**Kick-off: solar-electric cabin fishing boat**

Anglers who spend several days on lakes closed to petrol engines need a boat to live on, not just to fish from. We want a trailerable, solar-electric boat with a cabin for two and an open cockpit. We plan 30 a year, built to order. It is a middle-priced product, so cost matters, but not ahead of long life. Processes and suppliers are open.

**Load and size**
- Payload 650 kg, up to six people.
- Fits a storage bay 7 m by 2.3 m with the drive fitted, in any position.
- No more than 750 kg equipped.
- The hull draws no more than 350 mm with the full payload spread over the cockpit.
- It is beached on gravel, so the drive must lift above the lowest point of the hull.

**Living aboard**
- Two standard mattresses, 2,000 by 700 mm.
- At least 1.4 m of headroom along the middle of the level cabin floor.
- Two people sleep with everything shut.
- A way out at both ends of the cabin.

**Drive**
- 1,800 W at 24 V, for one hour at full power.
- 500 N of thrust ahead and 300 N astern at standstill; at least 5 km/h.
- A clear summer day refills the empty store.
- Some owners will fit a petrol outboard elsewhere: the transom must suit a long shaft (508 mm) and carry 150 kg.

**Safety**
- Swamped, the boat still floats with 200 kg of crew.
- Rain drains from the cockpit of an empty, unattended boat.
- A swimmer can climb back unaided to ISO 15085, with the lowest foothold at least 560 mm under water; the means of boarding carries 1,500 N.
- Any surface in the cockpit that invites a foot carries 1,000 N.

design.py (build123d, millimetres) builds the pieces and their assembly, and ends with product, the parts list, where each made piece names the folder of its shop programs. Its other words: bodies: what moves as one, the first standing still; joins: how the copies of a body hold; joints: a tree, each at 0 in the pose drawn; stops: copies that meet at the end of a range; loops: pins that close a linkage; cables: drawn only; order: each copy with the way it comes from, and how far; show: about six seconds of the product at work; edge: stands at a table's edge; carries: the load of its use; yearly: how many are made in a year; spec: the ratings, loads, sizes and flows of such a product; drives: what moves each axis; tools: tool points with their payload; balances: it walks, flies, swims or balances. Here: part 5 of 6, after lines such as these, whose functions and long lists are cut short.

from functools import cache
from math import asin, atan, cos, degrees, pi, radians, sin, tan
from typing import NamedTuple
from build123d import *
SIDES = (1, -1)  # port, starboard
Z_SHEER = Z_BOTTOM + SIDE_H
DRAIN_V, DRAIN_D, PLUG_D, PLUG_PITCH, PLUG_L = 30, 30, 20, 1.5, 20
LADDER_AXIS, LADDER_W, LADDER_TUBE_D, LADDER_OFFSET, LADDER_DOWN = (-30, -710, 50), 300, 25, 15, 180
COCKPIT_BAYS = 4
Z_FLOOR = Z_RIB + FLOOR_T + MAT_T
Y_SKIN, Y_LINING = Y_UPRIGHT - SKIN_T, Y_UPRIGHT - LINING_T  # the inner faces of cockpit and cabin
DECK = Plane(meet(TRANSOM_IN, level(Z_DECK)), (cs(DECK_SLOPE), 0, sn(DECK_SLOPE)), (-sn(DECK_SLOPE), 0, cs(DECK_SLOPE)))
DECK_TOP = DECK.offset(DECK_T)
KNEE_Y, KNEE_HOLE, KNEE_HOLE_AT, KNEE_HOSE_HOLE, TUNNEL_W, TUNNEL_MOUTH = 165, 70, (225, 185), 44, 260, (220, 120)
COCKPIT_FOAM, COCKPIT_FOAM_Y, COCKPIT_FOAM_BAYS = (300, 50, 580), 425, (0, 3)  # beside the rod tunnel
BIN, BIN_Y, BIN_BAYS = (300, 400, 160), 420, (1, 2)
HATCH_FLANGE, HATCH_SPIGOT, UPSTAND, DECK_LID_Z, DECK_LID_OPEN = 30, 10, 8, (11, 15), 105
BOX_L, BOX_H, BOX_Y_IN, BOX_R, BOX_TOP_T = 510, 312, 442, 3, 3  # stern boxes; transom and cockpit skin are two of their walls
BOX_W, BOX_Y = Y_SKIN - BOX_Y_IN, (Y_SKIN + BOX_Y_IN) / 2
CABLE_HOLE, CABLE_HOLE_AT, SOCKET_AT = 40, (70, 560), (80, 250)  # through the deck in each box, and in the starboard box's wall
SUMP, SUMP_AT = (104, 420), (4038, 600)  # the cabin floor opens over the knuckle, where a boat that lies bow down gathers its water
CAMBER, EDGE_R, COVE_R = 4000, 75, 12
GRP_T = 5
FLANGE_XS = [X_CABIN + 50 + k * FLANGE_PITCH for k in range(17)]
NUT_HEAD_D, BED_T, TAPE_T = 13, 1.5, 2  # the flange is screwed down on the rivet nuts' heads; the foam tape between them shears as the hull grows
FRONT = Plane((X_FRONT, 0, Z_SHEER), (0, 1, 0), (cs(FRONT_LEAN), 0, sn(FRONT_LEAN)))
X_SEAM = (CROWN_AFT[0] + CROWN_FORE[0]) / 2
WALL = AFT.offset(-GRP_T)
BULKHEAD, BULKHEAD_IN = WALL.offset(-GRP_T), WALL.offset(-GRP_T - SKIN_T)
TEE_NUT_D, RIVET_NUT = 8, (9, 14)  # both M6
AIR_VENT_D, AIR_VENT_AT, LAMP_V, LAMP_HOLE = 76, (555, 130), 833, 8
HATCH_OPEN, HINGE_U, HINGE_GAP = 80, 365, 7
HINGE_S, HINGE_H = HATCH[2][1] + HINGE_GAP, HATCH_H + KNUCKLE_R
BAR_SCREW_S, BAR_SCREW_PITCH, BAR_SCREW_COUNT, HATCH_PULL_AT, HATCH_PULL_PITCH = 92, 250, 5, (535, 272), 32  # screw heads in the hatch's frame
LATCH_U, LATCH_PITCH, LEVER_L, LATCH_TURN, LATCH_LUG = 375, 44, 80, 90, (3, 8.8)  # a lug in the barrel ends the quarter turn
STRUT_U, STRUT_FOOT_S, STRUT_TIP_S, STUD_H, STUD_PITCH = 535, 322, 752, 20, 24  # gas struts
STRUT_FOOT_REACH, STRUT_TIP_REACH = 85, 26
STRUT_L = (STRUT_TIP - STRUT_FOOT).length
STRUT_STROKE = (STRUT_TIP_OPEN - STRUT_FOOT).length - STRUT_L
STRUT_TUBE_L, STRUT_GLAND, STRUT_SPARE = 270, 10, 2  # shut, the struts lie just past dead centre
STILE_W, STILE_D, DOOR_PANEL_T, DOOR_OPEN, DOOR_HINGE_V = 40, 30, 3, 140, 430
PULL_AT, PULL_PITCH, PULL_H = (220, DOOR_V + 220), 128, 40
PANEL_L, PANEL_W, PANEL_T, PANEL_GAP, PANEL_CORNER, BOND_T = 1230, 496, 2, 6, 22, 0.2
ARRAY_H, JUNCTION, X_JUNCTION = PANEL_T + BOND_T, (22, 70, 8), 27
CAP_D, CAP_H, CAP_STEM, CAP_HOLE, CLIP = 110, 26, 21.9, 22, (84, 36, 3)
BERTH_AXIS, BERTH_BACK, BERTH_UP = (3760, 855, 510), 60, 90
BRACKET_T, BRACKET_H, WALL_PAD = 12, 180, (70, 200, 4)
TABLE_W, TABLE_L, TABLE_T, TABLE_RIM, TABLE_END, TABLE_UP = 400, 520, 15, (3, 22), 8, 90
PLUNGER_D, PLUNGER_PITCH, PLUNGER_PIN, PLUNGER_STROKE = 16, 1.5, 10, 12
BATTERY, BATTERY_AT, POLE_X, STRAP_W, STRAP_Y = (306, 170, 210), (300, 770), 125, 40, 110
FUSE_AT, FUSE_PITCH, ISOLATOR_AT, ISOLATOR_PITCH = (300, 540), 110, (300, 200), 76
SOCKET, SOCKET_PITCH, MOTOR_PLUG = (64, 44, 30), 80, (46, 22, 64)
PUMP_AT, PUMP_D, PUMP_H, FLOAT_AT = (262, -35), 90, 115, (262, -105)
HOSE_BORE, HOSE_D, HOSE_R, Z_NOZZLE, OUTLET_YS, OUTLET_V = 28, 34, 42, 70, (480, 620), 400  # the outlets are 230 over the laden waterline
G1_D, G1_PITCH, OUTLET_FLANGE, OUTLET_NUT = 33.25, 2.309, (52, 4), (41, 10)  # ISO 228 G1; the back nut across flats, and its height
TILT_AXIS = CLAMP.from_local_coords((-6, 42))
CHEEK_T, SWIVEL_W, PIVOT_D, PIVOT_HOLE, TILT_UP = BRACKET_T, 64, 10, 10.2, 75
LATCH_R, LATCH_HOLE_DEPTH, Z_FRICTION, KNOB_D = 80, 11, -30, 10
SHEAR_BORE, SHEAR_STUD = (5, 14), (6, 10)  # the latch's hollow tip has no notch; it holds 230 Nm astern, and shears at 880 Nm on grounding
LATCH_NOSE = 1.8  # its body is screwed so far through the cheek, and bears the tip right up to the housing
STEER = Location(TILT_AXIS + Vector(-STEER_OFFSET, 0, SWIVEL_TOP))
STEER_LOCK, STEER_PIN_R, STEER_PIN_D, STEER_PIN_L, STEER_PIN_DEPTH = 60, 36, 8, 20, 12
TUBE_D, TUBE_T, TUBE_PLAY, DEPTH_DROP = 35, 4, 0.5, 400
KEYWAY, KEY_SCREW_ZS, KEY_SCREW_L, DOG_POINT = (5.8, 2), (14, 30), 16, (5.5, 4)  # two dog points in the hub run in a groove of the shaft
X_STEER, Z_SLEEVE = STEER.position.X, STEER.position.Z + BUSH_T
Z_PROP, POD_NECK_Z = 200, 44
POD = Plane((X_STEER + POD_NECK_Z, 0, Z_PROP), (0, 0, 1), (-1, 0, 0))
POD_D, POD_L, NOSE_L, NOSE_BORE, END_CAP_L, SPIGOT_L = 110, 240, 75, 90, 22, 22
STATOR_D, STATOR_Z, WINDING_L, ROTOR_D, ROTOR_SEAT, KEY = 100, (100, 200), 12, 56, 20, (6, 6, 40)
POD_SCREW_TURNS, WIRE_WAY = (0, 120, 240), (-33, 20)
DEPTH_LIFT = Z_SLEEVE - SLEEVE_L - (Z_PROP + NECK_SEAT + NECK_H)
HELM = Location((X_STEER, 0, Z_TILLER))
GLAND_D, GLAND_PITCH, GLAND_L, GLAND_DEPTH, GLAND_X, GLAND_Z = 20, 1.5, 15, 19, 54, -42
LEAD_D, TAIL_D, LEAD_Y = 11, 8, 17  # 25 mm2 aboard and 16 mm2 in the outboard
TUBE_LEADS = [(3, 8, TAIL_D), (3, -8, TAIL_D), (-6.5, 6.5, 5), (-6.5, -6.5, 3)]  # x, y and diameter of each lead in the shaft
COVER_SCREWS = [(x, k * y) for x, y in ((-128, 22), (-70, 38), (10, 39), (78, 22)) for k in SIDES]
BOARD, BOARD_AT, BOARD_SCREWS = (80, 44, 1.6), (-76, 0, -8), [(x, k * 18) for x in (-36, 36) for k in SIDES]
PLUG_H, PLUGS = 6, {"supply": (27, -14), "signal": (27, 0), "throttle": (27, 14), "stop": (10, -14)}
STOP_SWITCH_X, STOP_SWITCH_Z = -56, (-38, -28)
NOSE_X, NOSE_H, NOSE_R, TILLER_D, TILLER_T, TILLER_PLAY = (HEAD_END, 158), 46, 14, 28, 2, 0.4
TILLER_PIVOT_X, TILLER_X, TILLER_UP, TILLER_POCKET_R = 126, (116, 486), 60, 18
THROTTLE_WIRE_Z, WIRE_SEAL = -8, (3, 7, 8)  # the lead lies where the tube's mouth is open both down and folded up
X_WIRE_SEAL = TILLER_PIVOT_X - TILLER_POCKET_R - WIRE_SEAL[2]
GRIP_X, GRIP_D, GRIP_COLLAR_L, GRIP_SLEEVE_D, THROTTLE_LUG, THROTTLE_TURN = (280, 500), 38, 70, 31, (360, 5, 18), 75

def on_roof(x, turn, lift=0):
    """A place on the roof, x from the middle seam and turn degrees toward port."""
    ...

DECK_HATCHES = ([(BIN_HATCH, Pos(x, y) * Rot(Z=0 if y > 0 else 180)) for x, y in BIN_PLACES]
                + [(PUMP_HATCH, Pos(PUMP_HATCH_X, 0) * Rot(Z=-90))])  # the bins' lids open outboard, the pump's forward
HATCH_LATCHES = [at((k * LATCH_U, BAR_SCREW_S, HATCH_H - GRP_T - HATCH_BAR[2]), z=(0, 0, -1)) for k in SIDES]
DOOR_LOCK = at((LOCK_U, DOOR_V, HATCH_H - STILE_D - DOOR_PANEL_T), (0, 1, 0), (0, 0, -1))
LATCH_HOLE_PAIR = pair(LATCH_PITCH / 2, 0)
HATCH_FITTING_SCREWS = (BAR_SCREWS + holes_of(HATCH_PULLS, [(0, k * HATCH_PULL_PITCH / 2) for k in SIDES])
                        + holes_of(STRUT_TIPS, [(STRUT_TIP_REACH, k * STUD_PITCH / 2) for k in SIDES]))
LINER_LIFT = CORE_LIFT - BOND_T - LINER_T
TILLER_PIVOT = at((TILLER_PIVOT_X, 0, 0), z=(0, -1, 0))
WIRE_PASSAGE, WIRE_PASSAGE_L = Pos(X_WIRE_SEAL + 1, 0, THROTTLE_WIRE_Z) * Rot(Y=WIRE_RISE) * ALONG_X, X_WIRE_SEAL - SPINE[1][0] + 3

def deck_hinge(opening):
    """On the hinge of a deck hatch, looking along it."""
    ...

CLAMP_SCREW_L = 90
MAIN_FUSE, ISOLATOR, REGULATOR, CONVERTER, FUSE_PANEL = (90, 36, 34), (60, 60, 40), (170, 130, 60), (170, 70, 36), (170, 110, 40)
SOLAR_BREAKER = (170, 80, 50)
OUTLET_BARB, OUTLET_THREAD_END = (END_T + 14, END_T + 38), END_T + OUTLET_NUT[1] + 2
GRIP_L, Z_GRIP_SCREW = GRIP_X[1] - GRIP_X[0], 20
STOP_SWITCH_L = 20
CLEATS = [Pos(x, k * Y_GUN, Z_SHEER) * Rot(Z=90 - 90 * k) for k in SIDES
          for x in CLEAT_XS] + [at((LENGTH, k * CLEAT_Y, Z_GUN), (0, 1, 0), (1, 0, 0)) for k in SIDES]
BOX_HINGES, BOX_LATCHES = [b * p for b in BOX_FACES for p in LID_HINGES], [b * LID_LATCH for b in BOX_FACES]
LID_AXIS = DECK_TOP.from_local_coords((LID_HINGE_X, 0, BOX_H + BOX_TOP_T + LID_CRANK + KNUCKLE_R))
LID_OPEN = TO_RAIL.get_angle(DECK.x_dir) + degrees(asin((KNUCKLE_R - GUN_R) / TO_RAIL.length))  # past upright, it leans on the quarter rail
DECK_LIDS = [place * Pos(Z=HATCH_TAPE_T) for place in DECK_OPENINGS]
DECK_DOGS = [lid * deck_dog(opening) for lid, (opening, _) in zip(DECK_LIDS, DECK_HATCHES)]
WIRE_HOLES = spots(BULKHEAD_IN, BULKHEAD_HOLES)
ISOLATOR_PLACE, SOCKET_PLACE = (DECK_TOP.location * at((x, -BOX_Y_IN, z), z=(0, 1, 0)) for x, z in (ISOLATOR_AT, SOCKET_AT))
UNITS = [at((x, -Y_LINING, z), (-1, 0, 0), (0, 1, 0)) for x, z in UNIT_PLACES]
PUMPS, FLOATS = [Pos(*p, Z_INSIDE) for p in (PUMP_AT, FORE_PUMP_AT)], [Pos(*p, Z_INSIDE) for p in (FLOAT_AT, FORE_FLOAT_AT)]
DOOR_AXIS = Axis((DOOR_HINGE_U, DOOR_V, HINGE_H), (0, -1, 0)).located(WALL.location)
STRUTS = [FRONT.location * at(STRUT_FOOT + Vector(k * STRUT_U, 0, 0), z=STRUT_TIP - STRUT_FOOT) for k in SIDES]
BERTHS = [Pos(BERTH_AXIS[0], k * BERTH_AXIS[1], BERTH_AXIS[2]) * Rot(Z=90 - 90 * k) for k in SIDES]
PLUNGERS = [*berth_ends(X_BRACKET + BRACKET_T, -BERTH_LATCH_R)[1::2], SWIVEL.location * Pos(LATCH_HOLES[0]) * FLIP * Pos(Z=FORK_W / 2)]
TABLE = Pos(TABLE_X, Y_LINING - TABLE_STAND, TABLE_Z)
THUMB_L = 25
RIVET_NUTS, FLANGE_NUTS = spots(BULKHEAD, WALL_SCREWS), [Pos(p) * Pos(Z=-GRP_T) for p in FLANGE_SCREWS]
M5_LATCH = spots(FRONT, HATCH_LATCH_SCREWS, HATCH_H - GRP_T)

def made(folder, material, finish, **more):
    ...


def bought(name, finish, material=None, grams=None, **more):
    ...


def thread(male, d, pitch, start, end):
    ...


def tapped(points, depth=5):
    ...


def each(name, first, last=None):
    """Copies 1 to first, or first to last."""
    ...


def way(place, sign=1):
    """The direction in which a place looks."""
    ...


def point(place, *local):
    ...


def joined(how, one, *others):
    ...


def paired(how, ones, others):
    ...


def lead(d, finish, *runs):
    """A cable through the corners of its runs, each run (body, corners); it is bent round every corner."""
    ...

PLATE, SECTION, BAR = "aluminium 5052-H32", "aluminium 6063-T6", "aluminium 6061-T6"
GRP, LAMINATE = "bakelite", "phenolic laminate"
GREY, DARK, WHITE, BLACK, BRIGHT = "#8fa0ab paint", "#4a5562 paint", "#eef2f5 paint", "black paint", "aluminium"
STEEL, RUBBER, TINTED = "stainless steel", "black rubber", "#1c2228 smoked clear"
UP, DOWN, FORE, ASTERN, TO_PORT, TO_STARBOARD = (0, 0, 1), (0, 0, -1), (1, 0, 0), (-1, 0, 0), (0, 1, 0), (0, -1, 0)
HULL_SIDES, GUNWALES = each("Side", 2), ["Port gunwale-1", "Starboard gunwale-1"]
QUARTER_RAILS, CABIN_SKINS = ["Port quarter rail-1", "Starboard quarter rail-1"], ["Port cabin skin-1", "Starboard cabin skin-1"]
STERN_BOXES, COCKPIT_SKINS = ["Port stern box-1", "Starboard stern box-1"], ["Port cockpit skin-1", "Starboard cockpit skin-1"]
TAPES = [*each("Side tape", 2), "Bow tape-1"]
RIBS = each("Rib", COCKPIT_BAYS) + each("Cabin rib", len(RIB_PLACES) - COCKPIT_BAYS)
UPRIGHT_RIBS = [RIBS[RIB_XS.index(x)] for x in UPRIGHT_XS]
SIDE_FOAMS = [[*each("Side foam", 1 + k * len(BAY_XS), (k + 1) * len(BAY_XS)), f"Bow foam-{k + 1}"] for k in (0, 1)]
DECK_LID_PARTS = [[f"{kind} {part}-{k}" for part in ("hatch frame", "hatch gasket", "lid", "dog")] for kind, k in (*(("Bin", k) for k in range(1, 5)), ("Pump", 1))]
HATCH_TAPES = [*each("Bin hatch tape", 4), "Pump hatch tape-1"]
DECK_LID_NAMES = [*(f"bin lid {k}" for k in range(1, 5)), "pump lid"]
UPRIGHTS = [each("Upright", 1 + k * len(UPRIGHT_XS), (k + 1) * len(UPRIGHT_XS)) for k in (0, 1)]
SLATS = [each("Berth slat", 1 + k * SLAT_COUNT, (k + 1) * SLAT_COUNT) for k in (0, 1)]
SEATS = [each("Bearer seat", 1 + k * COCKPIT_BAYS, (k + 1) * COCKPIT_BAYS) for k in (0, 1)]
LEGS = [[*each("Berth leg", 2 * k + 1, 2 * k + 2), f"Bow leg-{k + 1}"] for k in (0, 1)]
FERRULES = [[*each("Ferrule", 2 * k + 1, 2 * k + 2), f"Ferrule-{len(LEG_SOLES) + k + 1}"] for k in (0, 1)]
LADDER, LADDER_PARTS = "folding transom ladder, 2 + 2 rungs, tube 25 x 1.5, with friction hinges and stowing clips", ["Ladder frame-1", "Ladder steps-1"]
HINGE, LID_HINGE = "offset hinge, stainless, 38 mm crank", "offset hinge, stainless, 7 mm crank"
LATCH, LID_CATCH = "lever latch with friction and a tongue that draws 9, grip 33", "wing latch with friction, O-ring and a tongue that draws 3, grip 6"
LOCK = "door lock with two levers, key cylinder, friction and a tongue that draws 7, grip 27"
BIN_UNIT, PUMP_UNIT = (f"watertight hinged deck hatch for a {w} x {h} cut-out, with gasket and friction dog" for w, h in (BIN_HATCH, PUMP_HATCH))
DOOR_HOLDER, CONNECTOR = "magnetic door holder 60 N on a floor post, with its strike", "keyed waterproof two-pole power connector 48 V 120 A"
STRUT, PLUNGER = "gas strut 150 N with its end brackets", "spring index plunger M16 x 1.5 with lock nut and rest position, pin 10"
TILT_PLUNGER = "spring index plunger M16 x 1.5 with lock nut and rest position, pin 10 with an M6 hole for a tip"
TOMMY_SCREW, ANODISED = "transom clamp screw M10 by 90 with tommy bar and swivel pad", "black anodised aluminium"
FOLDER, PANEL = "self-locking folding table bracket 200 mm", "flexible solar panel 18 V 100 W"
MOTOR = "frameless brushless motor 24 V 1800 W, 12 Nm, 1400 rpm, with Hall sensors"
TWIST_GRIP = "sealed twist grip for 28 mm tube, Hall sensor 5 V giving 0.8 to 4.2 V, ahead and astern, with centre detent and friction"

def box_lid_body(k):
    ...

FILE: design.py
def berth_body(k):
    ends = (2 * k + 1, 2 * k + 2)
    return [*each("Berth rail", *ends), *SLATS[k], *LEGS[k], *FERRULES[k], *each("Berth ear", *ends), f"Mattress-{k + 1}"]


def hinge(name, on, place, axis, **more):
    return {"name": name, "type": "hinge", "on": on, "moves": name, "at": tuple(place), "axis": tuple(axis), **more}


def slide(name, on, place, axis, travel, **more):
    return {"name": name, "type": "slide", "on": on, "moves": name, "at": tuple(place), "axis": tuple(axis), "range": list(travel), **more}


def stop(joint, value, one, other):
    return {"joint": joint, "at": value, "between": [one, other]}


RED, BLUE = "#d5382c rubber", "#2a62ad rubber"


def aboard(d, finish, *corners):
    return lead(d, finish, ("boat", corners))


def in_leg(d, finish, *corners):
    return lead(d, finish, ("depth", corners))


def roof(x, y, lift):
    return on_roof(x, degrees(y / CAMBER), lift).position


def deck(x, y, z):
    return DECK_TOP.from_local_coords((x, y, z))


def unit(k, along, size, end=-1):
    """A terminal in the lower (or upper) face of a unit on the cabin's wall."""
    return (UNITS[k] * Pos(-along, end * size[1] / 2, 14)).position


def helm(x, y, z):
    return HELM.position + Vector(x, y, z)


def pod(x, y, z):
    return POD.from_local_coords((x, y, z))


def panel_lead(end, cap, toward):
    """From a panel's junction box along the middle seam into a roof cap."""
    y_cap, x = cap * (PANEL_W + PANEL_GAP) / 2, end * X_JUNCTION
    y_box = y_cap + toward * (PANEL_W + PANEL_GAP - JUNCTION[1]) / 2
    return aboard(5, RUBBER, roof(x, y_box, ARRAY_H + 4), roof(x, y_cap + toward * CAP_D, ARRAY_H + 4.5), roof(x, y_cap + toward * CAP_D * 0.7, ARRAY_H + 7),
                  roof(x, y_cap + toward * CAP_D / 4, ARRAY_H + 7))


def down_lead(cap):
    """Two cores from a roof cap under the roof to the aft corner, and down to the breaker."""
    y_cap, under, end = cap * (PANEL_W + PANEL_GAP) / 2, LINER_LIFT - 10 - 4 * cap, unit(3, 6 * cap, SOLAR_BREAKER, 1)
    x = end.X - X_SEAM
    return aboard(6, RUBBER, roof(0, y_cap, ARRAY_H + 4), roof(0, y_cap, under - 16), roof(-200, y_cap, under), roof(x, y_cap, under),
                  *[roof(x, y, under) for y in (0, -250, -500) if y < y_cap - 100], roof(x, -790, under), (end.X, end.Y + 2, Z_SHEER + 30), end)


X_UNDER, Z_UNDER, X_KNEE_HOLE = 390, KNEE_HOLE_AT[1], KNEE_HOLE_AT[0] - 14  # the run under the deck; cable ties are left off


def aft_run(start, lane, *rest):
    """From a unit on the cabin's wall down and through the bulkhead, then aft under the deck."""
    hole = (WIRE_HOLES[0] * Pos(lane)).position
    return [start, (start.X, start.Y, hole.Z + 120), (start.X - 30, hole.Y, hole.Z), (hole.X - 150, hole.Y, hole.Z), (X_UNDER, hole.Y, hole.Z), *rest]


def deck_riser(side, dx, dy, top):
    x, y = CABLE_HOLE_AT[0] + dx, side * CABLE_HOLE_AT[1] + dy
    return [deck(x, y, -95), deck(x, y, top)]


def fuse_end(dx, dy, side=-1, z=16):
    return deck(FUSE_AT[0] + dx, side * FUSE_AT[1] + dy, z)


def pole(side, end, inboard=4):
    """On the line through the boot of a battery's plus (end 1) or minus pole."""
    return deck(BATTERY_AT[0] + end * POLE_X, side * (BATTERY_AT[1] - inboard), BATTERY[2] + 9)


def stud(place, dx, behind=0):
    """A terminal in the back of the isolator or the socket."""
    return deck(place[0] + dx, -BOX_Y_IN - behind, place[1])


def across(dx, dz):
    """Through the holes of both knees, starboard to port."""
    return [(X_KNEE_HOLE + dx, -k * 2 * KNEE_Y, Z_UNDER + dz) for k in SIDES]


def float_top(k, dx, rise=0):
    return (FLOATS[k] * Pos(dx, 0, 38 + rise)).position


def to_pump(k):
    top = (PUMPS[k] * Pos(20, 0, PUMP_H)).position
    return aboard(6, RUBBER, float_top(k, 20), float_top(k, 20, PUMP_H), top + Vector(0, 0, 38), top)


SOLAR_CABLES = [*[panel_lead(end, cap, toward) for end in SIDES for cap in SIDES for toward in SIDES], *map(down_lead, SIDES),
                *[aboard(6, finish, unit(3, 10 * k, SOLAR_BREAKER), unit(0, 10 * k, REGULATOR, 1)) for k, finish in zip(SIDES, (RED, RUBBER))]]
LAMP_BACK, FUSE_SIDE = WALL.from_local_coords((0, LAMP_V, 0)), MAIN_FUSE[1] / 2
PUMP_WIRE, Y_PUMP_WIRE = WIRE_HOLES[2].position, Y_LINING - 16
X_PAST_HOSES, Z_PAST_HOSES = 330, 145  # the fore pump's lead crosses ahead of both rising hoses, and under the fore hose

SERVICE_CABLES = [
    aboard(6, RED, *aft_run(unit(0, -40, REGULATOR), (0, 8), *deck_riser(-1, 11, 0, 60), fuse_end(-110, -50), fuse_end(-30, -70), fuse_end(-30, -FUSE_SIDE))),
    aboard(7, RUBBER, *aft_run(unit(0, -20, REGULATOR), (-8, 0), *across(-6, 0), *deck_riser(1, -11, 0, BATTERY[2] + 9),
                               pole(1, -1, -70) - DECK.x_dir * 110, pole(1, -1, -70), pole(1, -1, -4))),
    aboard(5, RED, stud(ISOLATOR_AT, -9) - Vector(0, 0, 10), stud(ISOLATOR_AT, -9, 40) - Vector(0, 0, 10), fuse_end(-9, 58), fuse_end(-9, FUSE_SIDE)),
    aboard(5, RED, *aft_run(unit(1, -60, CONVERTER), (7, 0), *deck_riser(-1, -10, -4, 75), fuse_end(-110, -70), fuse_end(-9, -90), fuse_end(-9, -FUSE_SIDE))),
    aboard(5, RUBBER, *[unit(*end) - Vector(0, 0, drop) for end, drop in (((1, -75, CONVERTER), 0), ((1, -75, CONVERTER), 40))],
           unit(0, 40, REGULATOR) - Vector(0, 0, 170), unit(0, 40, REGULATOR)),
    aboard(8, RUBBER, unit(1, 0, CONVERTER, 1), unit(2, 0, FUSE_PANEL)),
    aboard(5, RUBBER, unit(2, -60, FUSE_PANEL, 1), unit(2, -60, FUSE_PANEL, 1) + Vector(0, 0, 85),
           *[BULKHEAD.from_local_coords((u, v, -25)) for u, v in ((895, -40), (790, 750), (400, LAMP_V), (0, LAMP_V))], LAMP_BACK),
    aboard(5, RUBBER, stud(SOCKET_AT, -10) - Vector(0, 0, 10), stud(SOCKET_AT, -10, 40) - Vector(0, 0, 10), fuse_end(-30, 58), fuse_end(-30, FUSE_SIDE)),
    aboard(6, RUBBER, fuse_end(12, -FUSE_SIDE), fuse_end(12, -100), fuse_end(-110, -90, z=40), *deck_riser(-1, -10, 4, 90)[::-1],
           (X_KNEE_HOLE + 30, -2 * KNEE_Y, Z_UNDER - 12), (X_KNEE_HOLE + 30, FLOAT_AT[1], Z_UNDER - 12), float_top(0, X_KNEE_HOLE + 30 - FLOAT_AT[0])),
    aboard(6, RUBBER, float_top(0, 40), float_top(0, 40, 110), (FLOAT_AT[0] + 40, 40, Z_UNDER + 34), (X_KNEE_HOLE + 30, KNEE_Y - 60, Z_UNDER),
           (X_KNEE_HOLE + 30, 2 * KNEE_Y, Z_UNDER), *[(X_PAST_HOSES, y, Z_PAST_HOSES) for y in (OUTLET_YS[0] - 2 * HOSE_D, PUMP_WIRE.Y)],
           (X_UNDER + 100, PUMP_WIRE.Y, PUMP_WIRE.Z),
           PUMP_WIRE + Vector(60, 0, 0), (PUMP_WIRE.X + 200, Y_PUMP_WIRE, PUMP_WIRE.Z), (PUMP_WIRE.X + 400, Y_PUMP_WIRE, Z_FLOOR + 4),
           (SUMP_AT[0] + 40, Y_PUMP_WIRE, Z_FLOOR + 4), (SUMP_AT[0] + 40, SUMP_AT[1] + 150, Z_FLOOR + 80), float_top(1, 40, 107), float_top(1, 40)),
    to_pump(0), to_pump(1),
]


def tail(k, finish):
    """Unbroken from the controller up the shaft, over in the head and out of a gland, then in a slack loop to the plug."""
    (x, y, d), side = TUBE_LEADS[k], SIDES[k]
    end, apart = (SOCKET_PLACE * Pos(-10 * side, 0, MOTOR_PLUG[2] + 6)).position, Vector(-6 * side, 4 * side, 0)
    head = [helm(x, y, 21), helm(GLAND_X, side * LEAD_Y, 21), helm(GLAND_X, side * LEAD_Y, -120)]
    loop = [Vector(p) + apart for p in ((200, -40, 680), (300, -200, 620), (330, -220, 370), (220, -260, 370))]
    return lead(d, finish, ("depth", [*down_the_tube(x, y, 6)[::-1], *head]), ("tilt", [(X_STEER + 55, side * LEAD_Y, 760)]),
                ("boat", [*loop, end + Vector(0, 90, 0), end]))


def down_the_tube(x, y, end):
    return [pod(end + 10, y, POD_NECK_Z - x), pod(end, y, SPIGOT_L)]


POWER_CABLES = [
    aboard(LEAD_D, RED, pole(-1, 1), pole(-1, 1, 150), fuse_end(125, 0, z=22), fuse_end(MAIN_FUSE[0] / 2, 0, z=22)),
    aboard(LEAD_D, RED, fuse_end(20, 0, z=MAIN_FUSE[2]), stud(ISOLATOR_AT, 9, 90), stud(ISOLATOR_AT, 9)),
    aboard(LEAD_D, RED, stud(ISOLATOR_AT, -9), stud(ISOLATOR_AT, -9, 80), stud(SOCKET_AT, 10, 80), stud(SOCKET_AT, 10)),
    aboard(LEAD_D, RUBBER, stud(SOCKET_AT, -10), *deck_riser(-1, 0, 6.5, SOCKET_AT[1])[::-1], *across(4, -12), *deck_riser(1, 0, -6.5, BATTERY[2] + 9),
           pole(1, -1, 110), pole(1, -1)),
    aboard(LEAD_D, BLUE, pole(1, 1), pole(1, 1, 150), fuse_end(125, 0, 1, 22), fuse_end(MAIN_FUSE[0] / 2, 0, 1, 22)),
    aboard(LEAD_D, BLUE, fuse_end(-20, 0, 1, MAIN_FUSE[2]), fuse_end(-20, 0, 1, 110), *deck_riser(1, 0, 6.5, 110)[::-1], *across(6, 14)[::-1],
           *deck_riser(-1, 0, -6.5, 170), pole(-1, -1, 110), pole(-1, -1)),
    tail(0, RUBBER), tail(1, RED),
]
Z_PLUG = BOARD_AT[2] + BOARD[2] + PLUG_H


def plug(name, rise=0):
    return helm(BOARD_AT[0] + PLUGS[name][0], PLUGS[name][1], Z_PLUG + rise)


MOTOR_CABLES = [
    *[in_leg(d, finish, plug(name), plug(name, 18), helm(x, y, Z_PLUG + 18), *down_the_tube(x, y, -4))
      for name, finish, (x, y, d) in zip(("signal", "supply"), (BLUE, RED), TUBE_LEADS[2:])],
    lead(WIRE_SEAL[0], RUBBER, ("depth", [plug("throttle"), plug("throttle", 13), helm(8, 28, 8), point(HELM * WIRE_PASSAGE, 0, 0, -2 * WIRE_PASSAGE_L),
                                          helm(X_WIRE_SEAL, 0, THROTTLE_WIRE_Z), helm(TILLER_X[0], 0, THROTTLE_WIRE_Z)]),
         ("tiller", [helm(2 * TILLER_PIVOT_X - TILLER_X[0], 0, THROTTLE_WIRE_Z),  # it lies in waves, which folding draws out
                     *[helm(TILLER_PIVOT_X + 40 * k, 0, -THROTTLE_WIRE_Z * (-1) ** k) for k in range(1, 9)], helm(TILLER_X[1], 0, 0)])),
    in_leg(3, RUBBER, plug("stop"), plug("stop", 12), helm(STOP_SWITCH_X, -32, Z_PLUG + 12), helm(STOP_SWITCH_X, -30, -19.6), helm(STOP_SWITCH_X, -6, -19.6)),
    *[in_leg(d, finish, pod(WIRE_WAY[0] / 2 + x, y, SPIGOT_L), pod(WIRE_WAY[0] + x, y, POD_NECK_Z + 4), pod(WIRE_WAY[0] + x, y, STATOR_Z[0] - WINDING_L))
      for d, finish, x, y in ((TAIL_D, RED, 2.6, -4.5), (TAIL_D, BLUE, -5, -1.3), (TAIL_D, RUBBER, 3.6, 3.7), (3.5, RUBBER, -3.8, 6.5))],
]
TILT_LATCH = ["Tilt plunger body-1", "Tilt plunger pin-1"]
PLUNGER_PARTS = [*([f"Plunger body-{k}", f"Plunger pin-{k}"] for k in (1, 2)), TILT_LATCH]
PLUNGER_NAMES, SIDE_NAMES = ("port berth latch", "starboard berth latch", "tilt latch"), ("port", "starboard")

product = {
    "name": "Solar-electric cabin fishing boat, 5.3 m",
    "yearly": 30,
    "pieces": {
        "Bottom": made("bottom", PLATE, GREY),
        "Side": made("side", PLATE, GREY),
        "Bow plate": made("bow_plate", PLATE, GREY),
        "Transom": made("transom", PLATE, GREY),
        "Notch cap": made("notch_cap", PLATE, BRIGHT),
        "Ladder pad": made("ladder_pad", PLATE, GREY),
        "Ladder frame": bought(LADDER, STEEL, "stainless steel 316", 2200),
        "Ladder steps": bought(LADDER, STEEL, "stainless steel 316", 1500),
        "Scupper flap": made("scupper_flap", "rubber EPDM", RUBBER),
        "Flap bar": made("flap_bar", PLATE, BRIGHT),
        "Doubler": made("doubler", PLATE, GREY),
        "Clamp pad": made("clamp_pad", "plywood", "#4a3f3a paint"),
        "Knee": made("knee", PLATE, BRIGHT),
        "Rib": made("rib", BAR, BRIGHT),
        "Cabin rib": made("cabin_rib", BAR, BRIGHT),
        "Upright": made("upright", SECTION, BRIGHT),
        "Bow upright": made("bow_upright", SECTION, BRIGHT),
        "Deck bearer": made("deck_bearer", SECTION, BRIGHT),
        "Bearer seat": made("bearer_seat", SECTION, BRIGHT),
        "Ledge": made("ledge", SECTION, BRIGHT),
        "Corner strip": made("corner_strip", SECTION, BRIGHT),
        "Runner": made("runner", SECTION, BRIGHT),
        "Bow runner": made("bow_runner", SECTION, BRIGHT),
        "Rub strip": made("rub_strip", SECTION, BRIGHT),
        "Strip cap": made("strip_cap", PLATE, BRIGHT),
        "Port gunwale": made("port_gunwale", SECTION, BRIGHT),
        "Starboard gunwale": made("starboard_gunwale", SECTION, BRIGHT),
        "Bow gunwale": made("bow_gunwale", SECTION, BRIGHT),
        "Port quarter rail": made("port_quarter_rail", SECTION, BRIGHT),
        "Starboard quarter rail": made("starboard_quarter_rail", SECTION, BRIGHT),
        "Bulkhead": made("bulkhead", PLATE, "#23262b paint"),
        "Cabin floor": made("cabin_floor", PLATE, "#23262b paint"),
        "Port cabin skin": made("port_cabin_skin", PLATE, "#23262b paint"),
        "Starboard cabin skin": made("starboard_cabin_skin", PLATE, "#23262b paint"),
        "Port cockpit skin": made("port_cockpit_skin", PLATE, GREY),
        "Starboard cockpit skin": made("starboard_cockpit_skin", PLATE, GREY),
        "Rod tunnel": made("rod_tunnel", PLATE, BRIGHT),
        "Cockpit deck": made("cockpit_deck", PLATE, DARK),
        "Bin hatch tape": made("bin_hatch_tape", "foam", "grey foam"),
        "Pump hatch tape": made("pump_hatch_tape", "foam", "grey foam"),
        **{f"{kind} {part}": bought(name, finish, material) for kind, name in (("Bin", BIN_UNIT), ("Pump", PUMP_UNIT))
           for part, finish, material in (("hatch frame", "#4a5562 plastic", "ASA"), ("hatch gasket", RUBBER, "rubber EPDM"), ("lid", "#4a5562 plastic", "ASA"),
                                          ("dog", "black plastic", "PA6-GF30"))},
        "Bin": bought("plastic bin 400 x 300 x 160", "grey plastic", "PP"),
        "Deck mat": made("deck_mat", "rubber EPDM", "#3c4556 rubber"),
        "Cabin mat": made("cabin_mat", "rubber EPDM", RUBBER),
        "Port stern box": made("port_stern_box", PLATE, GREY),
        "Starboard stern box": made("starboard_stern_box", PLATE, GREY),
        "Box top": made("box_top", PLATE, GREY),
        "Lid seal": bought("hollow bulb seal 12 x 5, closing force 40 N/m, 1.7 m, joined", RUBBER, "rubber EPDM"),
        "Box lid": made("box_lid", PLATE, GREY),
        "Lid hinge foot": bought(LID_HINGE, STEEL, "stainless steel 316"),
        "Lid hinge leaf": bought(LID_HINGE, STEEL, "stainless steel 316"),
        "Lid latch body": bought(LID_CATCH, STEEL, "stainless steel 316", threads=tapped(LATCH_HOLE_PAIR)),
        "Lid latch cam": bought(LID_CATCH, STEEL, "stainless steel 316"),
        "Battery chock": made("battery_chock", SECTION, BRIGHT),
        "Bottom foam": made("bottom_foam", "foam", "white foam"),
        "Side foam": made("side_foam", "foam", "white foam"),
        "Bow foam": made("bow_foam", "foam", "white foam"),
        "Cockpit foam": made("cockpit_foam", "foam", "white foam"),
        "Drain boss": made("drain_boss", BAR, BRIGHT),
        "Drain plug": bought("drain plug M20 x 1.5 with captive sealing ring", "black plastic", "PA6",
                             threads=[thread(True, PLUG_D, PLUG_PITCH, (0, 0, 0), (0, 0, -PLUG_L))]),
        "Cleat backing": made("cleat_backing", BAR, BRIGHT),
        "Cleat pad": made("cleat_pad", "acetal (POM)", "black plastic"),
        "Cleat": bought("folding cleat 140 mm", "chrome", "stainless steel 316"),

        "Side tape": made("side_tape", "foam", "white foam"),  # closed-cell polyethylene with acrylic adhesive on both faces
        "Bow tape": made("bow_tape", "foam", "white foam"),
        "Cabin shell": made("cabin_shell", GRP, WHITE, inside="#2b2f36 paint"),
        "Roof core": made("roof_core", "foam", "#2b2f36 foam"),
        "Roof liner": made("roof_liner", LAMINATE, "#2b2f36 paint"),
        "Aft wall": made("aft_wall", LAMINATE, WHITE),
        "Side pane": made("side_pane", "PC", TINTED),
        "Side gasket": bought("glazing rubber, H section for 5 and 4 mm, 3.4 m, joined", RUBBER, "rubber EPDM"),
        "Aft pane": made("aft_pane", "PC", TINTED),
        "Aft gasket": bought("glazing rubber, H section for 5 and 4 mm, 1.4 m, joined", RUBBER, "rubber EPDM"),
        "Air vent": bought("louvred air vent for a 76 mm hole", "white plastic", "ASA"),
        "Door lamp": bought("LED deck lamp 12 V 3 W", "white plastic", "PC", 60),
        "Hatch": made("hatch", GRP, WHITE),
        "Hatch pane": made("hatch_pane", "PC", TINTED),
        "Hatch gasket": bought("glazing rubber, H section for 5 and 4 mm, 3.3 m, joined", RUBBER, "rubber EPDM"),
        "Hatch seal": bought("hollow bulb seal 10 x 12, closing force 40 N/m, 4 m, joined", RUBBER, "rubber EPDM"),
        "Hinge foot": bought(HINGE, STEEL, "stainless steel 316"),
        "Hinge leaf": bought(HINGE, STEEL, "stainless steel 316"),
        "Latch bar": made("latch_bar", BAR, BRIGHT),
        "Hatch pull": bought("bar handle, 32 between its M5 holes", "black plastic", "PA6-GF30", threads=tapped([(0, k * HATCH_PULL_PITCH / 2) for k in SIDES], 10)),
        "Latch body": bought(LATCH, STEEL, "stainless steel 316", threads=tapped(LATCH_HOLE_PAIR)),
        "Latch cam": bought(LATCH, STEEL, "stainless steel 316"),
        "Strut foot": bought(STRUT, STEEL, "stainless steel 316", threads=tapped([(STRUT_FOOT_REACH, k * STUD_PITCH / 2) for k in SIDES])),
        "Strut tip": bought(STRUT, STEEL, "stainless steel 316", threads=tapped([(STRUT_TIP_REACH, k * STUD_PITCH / 2) for k in SIDES])),
        "Strut tube": bought(STRUT, BLACK, "stainless steel 316"),
        "Strut rod": bought(STRUT, STEEL, "stainless steel 316"),
        "Door jamb": made("door_jamb", SECTION, BRIGHT),
        "Door sill": made("door_sill", SECTION, BRIGHT),
        "Door seal": bought("hollow bulb seal 14 x 7, closing force 40 N/m, 3.8 m, joined", RUBBER, "rubber EPDM"),
        "Lock stile": made("lock_stile", SECTION, BRIGHT),
        "Hinge stile": made("hinge_stile", SECTION, BRIGHT),
        "Door rail": made("door_rail", SECTION, BRIGHT),
        "Door panel": made("door_panel", LAMINATE, WHITE),
        "Door drip": made("door_drip", SECTION, BRIGHT),
        "Door vent": bought("louvred vent with insect screen for a 400 x 100 cut-out, 170 cm2 free", "white plastic", "ASA"),
        "Lock body": bought(LOCK, STEEL, "stainless steel 316", threads=tapped(LATCH_HOLE_PAIR)),
        "Lock cam": bought(LOCK, STEEL, "stainless steel 316"),
        "Lock lever": bought(LOCK, STEEL, "stainless steel 316"),
        "Door pull": bought("bar handle, 128 between its M5 holes", "black plastic", "PA6-GF30", threads=tapped([(0, k * PULL_PITCH / 2) for k in SIDES], 10)),
        "Door strike": bought(DOOR_HOLDER, STEEL, "stainless steel 430"),
        "Door buffer": bought(DOOR_HOLDER, STEEL, "stainless steel 316", 180),
        "Solar laminate": bought(PANEL, "white plastic", "PET", 1000),
        "Solar cells": bought(PANEL, "#2d4f94 plastic", "glass", 300),
        "Roof cap": bought("round deck gland with terminal block for four solar cables", "#20252c plastic", "ASA"),
        "Panel clip": made("panel_clip", "rubber EPDM", RUBBER),

        "Berth rail": made("berth_rail", BAR, BRIGHT),
        "Berth slat": made("berth_slat", SECTION, BRIGHT),
        "Berth leg": made("berth_leg", BAR, BRIGHT),
        "Bow leg": made("bow_leg", BAR, BRIGHT),
        "Ferrule": bought("rubber ferrule with a steel insert in its sole, for 40 mm square tube", RUBBER, "rubber EPDM"),
        "Berth ear": made("berth_ear", PLATE, BRIGHT),
        "Berth bracket": made("berth_bracket", PLATE, BRIGHT),
        "Wall pad": made("wall_pad", PLATE, BRIGHT),
        "Mattress": bought("mattress 2000 x 700 x 80", "#3a3d44 fabric", "foam", 4000),
        "Berth bolt": bought("ISO4017 M10x35", STEEL),
        "Berth stop": bought("ISO4762 M8x12", STEEL),
        "Plunger body": bought(PLUNGER, STEEL, "stainless steel 316", threads=[thread(True, PLUNGER_D, PLUNGER_PITCH, (0, 0, 0), (0, 0, -BRACKET_T))]),
        "Plunger pin": bought(PLUNGER, BLACK, "stainless steel 316", 55),
        "Table bracket": bought(FOLDER, STEEL, "stainless steel 304"),
        "Table arm": bought(FOLDER, STEEL, "stainless steel 304"),
        "Table top": made("table_top", "plywood", "mahogany"),
        "Long rim": made("long_rim", SECTION, BRIGHT),
        "Short rim": made("short_rim", SECTION, BRIGHT),

        "Battery": bought("LiFePO4 battery 12 V 90 Ah with 100 A protection board and thermistor", "#30343a plastic", "ABS", 11000),
        "Battery strap": bought("battery strap, 40 mm webbing with buckle and end plates", "black fabric", "fabric", 90),
        "Pole boot": bought("insulating boot for an M8 battery stud", RUBBER, "rubber EPDM"),
        "Link fuse": bought("covered fuse holder with 125 A fuse", "black plastic", "PBT-GF30 V0", 150),
        "Main fuse": bought("covered fuse block with 100 A main fuse, 30 A, 15 A and 7.5 A branch fuses and minus bar", "black plastic", "PBT-GF30 V0", 180),
        "Motor socket": bought(CONNECTOR, "black plastic", "PBT-GF30 V0", 120),
        "Motor plug": bought(CONNECTOR, "black plastic", "PBT-GF30 V0", 110),
        "Isolator": bought("battery isolator switch 48 V 200 A", "#b02a22 plastic", "PBT-GF30 V0", 250),
        "Solar regulator": bought("MPPT solar charge regulator 100 V in, 24 V 30 A", "#2a62ad paint", "aluminium A380", 1300),
        "Converter": bought("DC converter 24 V to 12 V 20 A", BRIGHT, "aluminium A380", 500),
        "Fuse panel": bought("12 V fuse and switch panel with voltmeter, USB and 12 V sockets", "black plastic", "ABS V0", 450),
        "Solar breaker": bought("two-pole DC circuit breaker 250 V 25 A in a splash-proof box", "grey plastic", "ABS V0", 400),
        "Deck grommet": bought("rubber grommet for a 40 mm hole in 3 mm", RUBBER, "rubber EPDM"),
        "Bulkhead grommet": bought("rubber grommet for a 40 mm hole in 2 mm", RUBBER, "rubber EPDM"),
        "Knee grommet": bought("rubber grommet for a 70 mm hole in 4 mm", RUBBER, "rubber EPDM"),
        "Bilge pump": bought("bilge pump 24 V 40 W, 1100 gph, with non-return valve", "#b02a22 plastic", "ABS", 450),
        "Float switch": bought("float switch 24 V 10 A", "white plastic", "ABS", 120),
        "Outlet": bought("skin fitting G1 for 28 mm hose", "white plastic", "PA6", threads=[thread(True, G1_D, G1_PITCH, (0, 0, 0), (0, 0, OUTLET_THREAD_END))]),
        "Outlet washer": bought("flat rubber washer 34 x 52 x 2", RUBBER, "rubber EPDM"),
        "Outlet nut": bought("back nut G1", "white plastic", "PA6", threads=[thread(False, G1_D, G1_PITCH, (0, 0, 0), (0, 0, OUTLET_NUT[1]))]),
        "Bilge hose": bought("bilge hose, 28 mm bore", RUBBER, "rubber EPDM"),
        "Fore hose": bought("bilge hose, 28 mm bore, 4.6 m", RUBBER, "rubber EPDM"),
        "Hose clip": bought("worm-drive hose clip 25 to 40", STEEL, "stainless steel 316"),

        "Bracket cheek": made("bracket_cheek", PLATE, BLACK),
        "Clamp beam": made("clamp_beam", BAR, BLACK),
        "Foot bar": made("foot_bar", BAR, BLACK),
        "Foot screw": bought("ISO4762 M8x30", STEEL),
        "Stop bar": made("stop_bar", BAR, BLACK),
        "Clamp screw": bought(TOMMY_SCREW, STEEL, "stainless steel 316", threads=[thread(True, 10, 1.5, (0, 0, 7), (0, 0, CLAMP_SCREW_L - 12))]),
        "Thrust pad": bought(TOMMY_SCREW, STEEL, "stainless steel 316"),
        "Tilt bolt": bought("hexagon bolt ISO 4014, M10 by 110", STEEL, "stainless steel 316", threads=[thread(True, 10, 1.5, (0, 0, -84), (0, 0, -110))]),
        "Tilt plunger body": bought(TILT_PLUNGER, STEEL, "stainless steel 316",
                                    threads=[thread(True, PLUNGER_D, PLUNGER_PITCH, (0, 0, 0), (0, 0, -BRACKET_T - LATCH_NOSE))]),
        "Tilt plunger pin": bought(TILT_PLUNGER, BLACK, "stainless steel 316", 45,
                                   threads=[thread(False, SHEAR_STUD[0], 1, (0, 0, 2), (0, 0, SHEAR_STUD[1] + 2))]),
        "Shear tip": made("shear_tip", BAR, BRIGHT),
        "Swivel housing": made("swivel_housing", BAR, ANODISED),
        "Steering bush": made("steering_bush", "acetal (POM)", "black plastic"),
        "Steering pin": bought("ISO2338 8x20", STEEL),
        "Steering sleeve": made("steering_sleeve", BAR, ANODISED),
        "Sleeve ring": made("sleeve_ring", BAR, ANODISED),
        "Ring screw": bought("ISO4026 M6x8", STEEL),
        "Thumb screw": bought("star knob screw 50 mm, M10 by 25, with nylon tip", "black plastic", "stainless steel 316", 60,
                              threads=[thread(True, KNOB_D, 1.5, (0, 0, 0), (0, 0, -THUMB_L))]),
        "Key screw": bought("dog-point set screw ISO 4028, M8 by 16", STEEL, "stainless steel 316",
                            threads=[thread(True, 8, 1.25, (0, 0, 0), (0, 0, DOG_POINT[1] - KEY_SCREW_L))]),
        "Shaft tube": made("shaft_tube", BAR, ANODISED),
        "Depth collar": made("depth_collar", BAR, ANODISED),
        "Collar screw": bought("ISO4026 M8x10", STEEL),
        "Pod neck": made("pod_neck", BAR, ANODISED),
        "Pod housing": made("pod_housing", BAR, ANODISED),
        "Skeg": made("skeg", PLATE, ANODISED),
        "Nose cone": made("nose_cone", BAR, ANODISED),
        "End cap": made("end_cap", BAR, ANODISED),
        "Nose O-ring": bought("ORING 86x2.5", RUBBER),
        "Cap O-ring": bought("ORING 96x2.5", RUBBER),
        "Motor controller": bought("potted brushless motor controller 24 V 120 A", BRIGHT, "aluminium A380", 300),
        "Stator": bought(MOTOR, "copper", "steel DC01", 3600),
        "Rotor": bought(MOTOR, "blackened steel", "steel DC01", 1600),
        "Propeller shaft": made("propeller_shaft", "stainless steel 316", STEEL),
        "Rotor key": bought("parallel key DIN 6885 A, 6 by 6 by 40", STEEL, "stainless steel 316"),
        "Bearing outer ring": bought("BEARING 6003-2RS", STEEL, "bearing steel 100Cr6"),
        "Bearing inner ring": bought("BEARING 6003-2RS", STEEL, "bearing steel 100Cr6"),
        "Wave washer": bought("wave spring washer for a 35 mm bearing seat, 2.5 high when free", STEEL, "spring steel", 2),
        "Lip seal": bought("shaft lip seal DIN 3760, 17 by 30 by 7", RUBBER, "rubber NBR"),
        "Drive pin": bought("ISO2338 4x28", STEEL),
        "Propeller": bought("three-blade propeller 260 x 150 for a 12 mm shaft with drive pin", "black plastic", "PA6-GF30"),
        "Propeller washer": bought("ISO7089 M10", STEEL),
        "Head base": made("head_base", "PA12", "#30343c paint"),
        "Head cover": made("head_cover", "PA12", "#5d6a80 paint"),
        "Head gasket": made("head_gasket", "rubber EPDM", RUBBER),
        "Head bolt": bought("ISO4762 M6x60", STEEL),
        "Head nut": bought("ISO7040 M6", STEEL),
        "Cable gland": bought("cable gland M20 x 1.5 with long thread, for 6 to 12 mm", "black plastic", "PA6",
                              threads=[thread(True, GLAND_D, GLAND_PITCH, (0, 0, 0), (0, 0, -GLAND_L))]),
        "Tube seal": bought("sealing insert for a 27 mm bore and four cables", RUBBER, "rubber EPDM"),  # keeps rain out of the pod
        "Tiller board": made("tiller_board", "FR4", "green"),
        "Wire seal": bought("single-wire seal for a 3 mm cable in a 7 mm bore", RUBBER, "rubber EPDM"),
        "Stop switch": bought("lanyard stop switch, sealed, M12", "#c0281e plastic", "PA6", 25,
                              threads=[thread(True, 12, 1, (0, 0, 0), (0, 0, STOP_SWITCH_L))]),
        "Switch nut": bought("ISO4035 M12x1", STEEL),
        "Tiller tube": made("tiller_tube", BAR, BRIGHT),
        "Tiller bush": bought("flared cable bush for a tube of 24 mm bore", "black plastic", "PA6"),
        "Grip sleeve": bought(TWIST_GRIP, "#30343c plastic", "PA6-GF30",
                              threads=[thread(False, 4, 0.7, (0, -TILLER_D / 2, Z_GRIP_SCREW), (0, -GRIP_D / 2 - 1, Z_GRIP_SCREW))]),
        "Grip screw": bought("ISO4026 M4x6", STEEL),
        "Grip": bought(TWIST_GRIP, "#30343c rubber", "PA6-GF30"),

        "Flange screw": bought("flanged socket button screw M6 x 20", STEEL, "stainless steel 316", threads=[thread(True, 6, 1, (0, 0, 0), (0, 0, -20))]),
        "Rivet nut": bought("blind rivet nut M6, knurled, flush head", STEEL, "stainless steel 316",
                            threads=[thread(False, 6, 1, (0, 0, 0), (0, 0, -RIVET_NUT[1]))]),
        "Flange nut": bought("blind rivet nut M6, knurled, flat head 13 x 1.5", STEEL, "stainless steel 316",
                             threads=[thread(False, 6, 1, (0, 0, 0), (0, 0, -BED_T - RIVET_NUT[1]))]),
        "Rim bolt": bought("flanged socket button screw M6 x 12", STEEL, "stainless steel 316", threads=[thread(True, 6, 1, (0, 0, 0), (0, 0, -12))]),
        "Tee nut": bought("press-in tee nut M6 with knurled barrel", STEEL, "stainless steel 316",
                          threads=[thread(False, 6, 1, (0, 0, 0.5 - GRP_T), (0, 0, 1.5))]),
        "Pad screw": bought("ISO7380 M6x35", STEEL),
        "Pad washer": bought("ISO7089 M6", STEEL),
        "Cleat screw": bought("ISO10642 M6x25", STEEL),
        "Hinge screw": bought("ISO7380 M5x16", STEEL),
        "Bulkhead screw": bought("ISO7380 M5x20", STEEL),
        "Washer M5": bought("ISO7089 M5", STEEL),
        "Lock screw": bought("ISO7380 M5x8", STEEL),
        "Nut M5": bought("ISO7040 M5", STEEL),
        "Fitting screw": bought("ISO7380 M5x10", STEEL),
        "Latch screw": bought("ISO10642 M5x10", STEEL),
        "Ladder screw": bought("ISO4762 M6x12", STEEL),
        "Stile screw": bought("TAPPING 4.8x13", STEEL),
        "Lid screw": bought("ISO7380 M5x16", STEEL),
        "Lid nut": bought("ISO7040 M5", STEEL),
        "Lid latch screw": bought("ISO7380 M5x8", STEEL),
        "Box screw": bought("TAPPING 4.8x13", STEEL),
        "Flap screw": bought("ISO7380 M5x20", STEEL),
        "Flap nut": bought("ISO7040 M5", STEEL),
        "Sheet screw": bought("TAPPING 4.2x9.5", STEEL),
        "Table screw": bought("TAPPING 4.2x13", STEEL),
        "Board screw": bought("TAPPING 2.9x9.5", STEEL),
        "Cover screw": bought("TAPPING 2.9x13", STEEL),
        "Pod screw": bought("ISO10642 M4x16", STEEL),
        "Nylon washer": bought("NYLON M10", "white plastic"),
        "Nut M10": bought("ISO7040 M10", STEEL),
    },
    "bodies": {
        "boat": ["Bottom-1"],
        "tilt": ["Swivel housing-1", *each("Steering bush", 2), "Steering pin-1", "Thumb screw-1"],
        "steering": ["Steering sleeve-1", "Sleeve ring-1", "Ring screw-1", "Thumb screw-2", *each("Key screw", 2)],
        "depth": ["Shaft tube-1", "Depth collar-1", "Collar screw-1", "Pod neck-1", "Pod housing-1", "Skeg-1", "Nose cone-1", "End cap-1", "Nose O-ring-1",
                  "Cap O-ring-1", "Motor controller-1", "Stator-1", *each("Bearing outer ring", 2), *each("Lip seal", 2), *each("Pod screw", 6), "Wave washer-1",
                  "Head base-1", "Head cover-1", "Head gasket-1", *each("Head bolt", 3), *each("Head nut", 3), *each("Cable gland", 2), "Tube seal-1", "Wire seal-1",
                  "Tiller board-1", "Stop switch-1", "Switch nut-1", *each("Board screw", len(BOARD_SCREWS)), *each("Cover screw", len(COVER_SCREWS))],
        "propeller": ["Propeller shaft-1", "Rotor-1", "Rotor key-1", *each("Bearing inner ring", 2), "Drive pin-1", "Propeller-1", "Propeller washer-1",
                      "Nut M10-6"],
        "tiller": ["Tiller tube-1", "Tiller bush-1", "Grip sleeve-1", "Grip screw-1"],
        "throttle": ["Grip-1"],
        "hatch": ["Hatch-1", "Hatch pane-1", "Hatch gasket-1", *each("Hinge leaf", 2), *each("Latch body", 2), *each("Strut tip", 2),
                  *each("Hinge screw", 5, 8), *each("Washer M5", 5, 8), *each("Nut M5", 5, 8), *each("Fitting screw", len(HATCH_FITTING_SCREWS)),
                  "Latch bar-1", *each("Latch screw", len(M5_LATCH)), *each("Hatch pull", 2)],
        "door": ["Hinge stile-1", "Lock stile-1", *each("Door rail", 2), "Door panel-1", "Lock body-1", *each("Hinge leaf", 3, 4), *each("Stile screw", 4),
                 *each("Lock screw", 4), "Door pull-1", "Door strike-1", "Door drip-1", *each("Door vent", 2)],
        "ladder": ["Ladder steps-1"],
        "door lock": ["Lock cam-1", "Lock lever-1"],
        "table": ["Table top-1", *each("Table arm", 2), *each("Long rim", 2), *each("Short rim", 2), *each("Table screw", 4)],
        **{f"{side} berth": berth_body(k) for k, side in enumerate(SIDE_NAMES)},
        **{f"{side} {name}": [f"{piece}-{k + 1}"] for k, side in enumerate(SIDE_NAMES)
           for name, piece in (("hatch latch", "Latch cam"), ("strut", "Strut tube"), ("strut rod", "Strut rod"), ("box latch", "Lid latch cam"))},
        **{f"{side} box lid": box_lid_body(k) for k, side in enumerate(SIDE_NAMES)},
        **{f"{side} berth latch": [f"Plunger pin-{k + 1}"] for k, side in enumerate(SIDE_NAMES)},
        "tilt latch": ["Tilt plunger pin-1", "Shear tip-1"],
        **{name: [lid] for name, (_, _, lid, _) in zip(DECK_LID_NAMES, DECK_LID_PARTS)},
        **{f"{name} dog": [dog] for name, (_, _, _, dog) in zip(DECK_LID_NAMES, DECK_LID_PARTS)},
    },
    "joins": [
        # the hull: pulsed MIG seams, stitched on the frames
        *joined("weld", "Bottom-1", *HULL_SIDES, "Transom-1", "Bow plate-1", "Bulkhead-1", *RIBS, *each("Runner", 5), *each("Bow runner", 5)),
        *[j for knee in each("Knee", 2) for j in joined("weld", knee, "Bottom-1", "Rib-1", "Doubler-1")], ["Doubler-1", "Cockpit deck-1", "weld"],
        *joined("weld", "Transom-1", *HULL_SIDES, "Doubler-1", "Drain boss-1", "Cockpit deck-1", *QUARTER_RAILS, *each("Notch cap", 2), *each("Ladder pad", 4)),
        *joined("weld", "Bow plate-1", *HULL_SIDES, "Bow gunwale-1", "Ledge-2"),
        *joined("weld", "Bow gunwale-1", *GUNWALES),
        *joined("weld", "Bulkhead-1", *HULL_SIDES, *GUNWALES, "Ledge-1", *each("Corner strip", 2)),
        *joined("glue", "Rod tunnel-1", *each("Rib", COCKPIT_BAYS)),
        *joined("crimp", "Bulkhead-1", *each("Rivet nut", len(RIVET_NUTS))),
        *paired("crimp", each("Flange nut", len(FLANGE_NUTS)), [gunwale for gunwale in GUNWALES for _ in FLANGE_XS]),
        *joined("weld", "Cockpit deck-1", "Ledge-1", *COCKPIT_SKINS, *STERN_BOXES, *each("Battery chock", 4), *each("Deck bearer", 2, 4)),
        *paired("weld", each("Cleat backing", len(CLEATS)), [gunwale for gunwale in (*GUNWALES, "Bow gunwale-1") for _ in SIDES]),
        *joined("glue", "Cabin floor-1", *RIBS[COCKPIT_BAYS:], "Ledge-2"),  # structural adhesive: the floor is the ribs' upper flange

        *[j for k in (0, 1) for j in (
            *joined("weld", HULL_SIDES[k], *UPRIGHTS[k], f"Bow upright-{k + 1}", f"Rub strip-{k + 1}", GUNWALES[k], *RIBS),
            *paired("weld", UPRIGHTS[k], UPRIGHT_RIBS),
            *joined("weld", f"Rub strip-{k + 1}", *each("Strip cap", 2 * k + 1, 2 * k + 2)),
            *joined("weld", COCKPIT_SKINS[k], "Transom-1", f"Corner strip-{k + 1}", STERN_BOXES[k], f"Box top-{k + 1}"),  # continuous: the cockpit is a tight pan
            *joined("weld", "Transom-1", STERN_BOXES[k], f"Box top-{k + 1}"), [f"Box top-{k + 1}", STERN_BOXES[k], "weld"],
            [f"Lid seal-{k + 1}", f"Box top-{k + 1}", "glue"], *joined("press", f"Battery-{k + 1}", *each("Pole boot", 2 * k + 1, 2 * k + 2)),
            *paired("weld", SEATS[k], UPRIGHTS[k][:COCKPIT_BAYS]), *paired("weld", each("Deck bearer", COCKPIT_BAYS), SEATS[k]),
            *joined("weld", GUNWALES[k], QUARTER_RAILS[k], CABIN_SKINS[k], COCKPIT_SKINS[k]),
            *joined("weld", CABIN_SKINS[k], *each("Wall pad", 2 * k + 1, 2 * k + 2)),
            *paired("weld", each("Berth bracket", 2 * k + 1, 2 * k + 2), each("Wall pad", 2 * k + 1, 2 * k + 2)),
            *joined("glue", CABIN_SKINS[k], *UPRIGHTS[k][COCKPIT_BAYS:], f"Bow upright-{k + 1}"),  # the beads end 100 short of the seams
            *joined("glue", HULL_SIDES[k], *SIDE_FOAMS[k]),
            *joined("weld", f"Berth rail-{2 * k + 1}", *SLATS[k], *each("Berth ear", 2 * k + 1, 2 * k + 2)),
            *joined("weld", f"Berth rail-{2 * k + 2}", *SLATS[k], *LEGS[k]), *paired("press", FERRULES[k], LEGS[k]),
            *paired("weld", each("Berth ear", 2 * k + 1, 2 * k + 2), [SLATS[k][-1], SLATS[k][0]][::SIDES[k]]),
            *joined("glue", f"Mattress-{k + 1}", *SLATS[k][1::3]),  # held by hook-and-loop tape
        )],
        *joined("glue", "Bottom-1", *each("Bottom foam", 12), *each("Bilge pump", 2), *each("Float switch", 2)),  # only their feet are bonded; pumps and switches unclip from them
        *paired("glue", each("Cockpit foam", 4), [f"Bottom foam-{bay + 1}" for bay in COCKPIT_FOAM_BAYS for _ in SIDES]),
        *[j for k, name in enumerate(("Bilge hose-1", "Fore hose-1"), 1)
          for j in (*joined("clamp", name, f"Hose clip-{k}", f"Hose clip-{k + 2}"), *joined("press", name, f"Outlet-{k}", f"Bilge pump-{k}"))],
        *joined("glue", "Cockpit deck-1", "Deck mat-1", "Door buffer-1", *HATCH_TAPES), ["Cabin mat-1", "Cabin floor-1", "glue"],
        *paired("glue", HATCH_TAPES, [frame for frame, *_ in DECK_LID_PARTS]),
        *paired("rests", each("Bin", 4), [f"Bottom foam-{bay + 1}" for bay in BIN_BAYS for _ in SIDES]),
        # the cabin: polyurethane adhesive and sealant
        *joined("glue", "Cabin shell-1", "Roof core-1", "Hatch seal-1", *each("Solar laminate", 6), *each("Roof cap", 2), *TAPES, "Aft wall-1"),
        *paired("glue", TAPES, [*GUNWALES, "Bow gunwale-1"]),
        ["Aft wall-1", "Bulkhead-1", "glue"], ["Roof liner-1", "Roof core-1", "glue"], ["Door strike-1", "Door rail-2", "glue"],
        *paired("glue", each("Solar cells", 6), each("Solar laminate", 6)), *joined("glue", "Solar laminate-2", *each("Roof cap", 2)),
        *joined("press", "Aft wall-1", *each("Tee nut", 6)),
        *paired("glue", each("Panel clip", 10), [f"Solar laminate-{k}" for k in (3, 1, 6, 4, 3, 1, 3, 1, 6, 4)]),
        *joined("glue", "Aft wall-1", *each("Air vent", 2), "Door lamp-1", *each("Door jamb", 2), *each("Door sill", 2)),
        *[j for jamb in each("Door jamb", 2) for j in (*joined("weld", jamb, *each("Door sill", 2)), ["Door seal-1", jamb, "glue"])],
        *[j for stile in ("Hinge stile-1", "Lock stile-1") for j in joined("weld", stile, *each("Door rail", 2))],
        *joined("glue", "Door panel-1", "Hinge stile-1", "Lock stile-1", *each("Door rail", 2), "Door drip-1", *each("Door vent", 2)),  # one unbroken bead all round
        ["Door drip-1", "Door rail-2", "glue"],
        *joined("glue", "Table top-1", *each("Long rim", 2), *each("Short rim", 2)),
        # the outboard: TIG seams; stator, rotor, front bearing and controller are set in retaining compound; every screw without a lock nut has threadlocker
        *[j for cheek in each("Bracket cheek", 2) for j in joined("weld", cheek, "Clamp beam-1", "Foot bar-1", *each("Stop bar", 2))],
        *joined("press", "Swivel housing-1", *each("Steering bush", 2), "Steering pin-1"),
        *joined("weld", "Pod housing-1", "Pod neck-1", "Skeg-1"), ["Shaft tube-1", "Pod neck-1", "weld"],
        ["Stator-1", "Pod housing-1", "glue"], ["Motor controller-1", "Nose cone-1", "glue"], ["Rotor-1", "Propeller shaft-1", "glue"],
        ["Bearing outer ring-1", "Pod housing-1", "glue"], ["Tube seal-1", "Shaft tube-1", "press"], ["Wire seal-1", "Head base-1", "press"],
        ["Tiller bush-1", "Tiller tube-1", "press"],
        *joined("press", "End cap-1", *each("Lip seal", 2)),
        *joined("press", "Propeller shaft-1", *each("Bearing inner ring", 2)),
    ],
    "joints": [
        hinge("tilt", "boat", TILT_AXIS, TO_PORT, range=[0, TILT_UP], after={"tilt latch": PLUNGER_STROKE}, holds_by=["Shear tip-1", "Swivel housing-1"]),
        hinge("steering", "tilt", STEER.position, UP, range=[-STEER_LOCK, STEER_LOCK], holds_by=["Thumb screw-1", "Steering sleeve-1"]),
        slide("depth", "steering", STEER.position, UP, (-DEPTH_DROP, DEPTH_LIFT), holds_by=["Thumb screw-2", "Shaft tube-1"]),
        hinge("propeller", "depth", POD.origin, FORE),
        hinge("tiller", "depth", point(HELM * TILLER_PIVOT, 0, 0, 0), TO_STARBOARD, range=[0, TILLER_UP], holds_by=["Head base-1", "Tiller tube-1"]),
        hinge("throttle", "tiller", HELM.position, FORE, range=[-THROTTLE_TURN, THROTTLE_TURN], holds_by=["Grip sleeve-1", "Grip-1"]),
        hinge("hatch", "boat", point(FRONT, 0, HINGE_S, HINGE_H), TO_STARBOARD, range=[0, HATCH_OPEN],
              after={"port hatch latch": LATCH_TURN, "starboard hatch latch": LATCH_TURN}, holds_by=["Strut foot-1", "Strut tip-1"]),  # the gas in the struts holds it
        hinge("door", "boat", DOOR_AXIS.position, DOOR_AXIS.direction, range=[0, DOOR_OPEN], after={"door lock": LATCH_TURN}, holds_by="hand"),
        hinge("door lock", "door", point(WALL.location * DOOR_LOCK, 0, 0, 0), WALL.z_dir, range=[0, LATCH_TURN], holds_by=["Lock body-1", "Lock cam-1"]),
        hinge("ladder", "boat", LADDER_AXIS, TO_STARBOARD, range=[0, LADDER_DOWN], holds_by=LADDER_PARTS),
        hinge("table", "boat", TABLE.position, ASTERN, range=[0, TABLE_UP], holds_by=["Table bracket-1", "Table arm-1"]),
        *[j for k, side in enumerate(SIDE_NAMES) for j in (
            hinge(f"{side} berth", "boat", BERTHS[k].position, (-SIDES[k], 0, 0), range=[0, BERTH_UP], after={f"{side} berth latch": PLUNGER_STROKE},
                  holds_by=[f"Plunger pin-{k + 1}", f"Berth ear-{2 * k + 2}"]),
            hinge(f"{side} hatch latch", "hatch", (FRONT.location * HATCH_LATCHES[k]).position, FRONT.z_dir, range=[0, LATCH_TURN],
                  holds_by=[f"Latch body-{k + 1}", f"Latch cam-{k + 1}"]),
            hinge(f"{side} box lid", "boat", LID_AXIS + Vector(0, SIDES[k] * BOX_Y, 0), TO_STARBOARD, range=[0, LID_OPEN], after={f"{side} box latch": LATCH_TURN},
                  holds_by="hand"),
            hinge(f"{side} box latch", f"{side} box lid", BOX_LATCHES[k].position, DECK.z_dir, range=[0, LATCH_TURN],
                  holds_by=[f"Lid latch body-{k + 1}", f"Lid latch cam-{k + 1}"]),
            hinge(f"{side} strut", "boat", STRUTS[k].position, TO_PORT),
            slide(f"{side} strut rod", f"{side} strut", STRUTS[k].position, way(STRUTS[k]), (-STRUT_SPARE, STRUT_STROKE),
                  holds_by=[f"Strut tube-{k + 1}", f"Strut rod-{k + 1}"]),
        )],
        *[slide(name, "boat", place.position, way(place), (0, PLUNGER_STROKE), holds_by=parts) for name, place, parts in zip(PLUNGER_NAMES, PLUNGERS, PLUNGER_PARTS)],
        *[j for k, name in enumerate(DECK_LID_NAMES) for pin in [DECK_LIDS[k] * deck_hinge(DECK_HATCHES[k][0])] for j in (
            hinge(name, "boat", pin.position, way(pin, -1), range=[0, DECK_LID_OPEN], after={f"{name} dog": LATCH_TURN}, holds_by="hand"),
            hinge(f"{name} dog", name, DECK_DOGS[k].position, DECK.z_dir, holds_by=DECK_LID_PARTS[k][2:]),
        )],
    ],
    "loops": [{"between": [f"{side} strut rod", "hatch"], "at": point(STRUTS[k], 0, 0, STRUT_L), "axis": TO_PORT} for k, side in enumerate(SIDE_NAMES)],
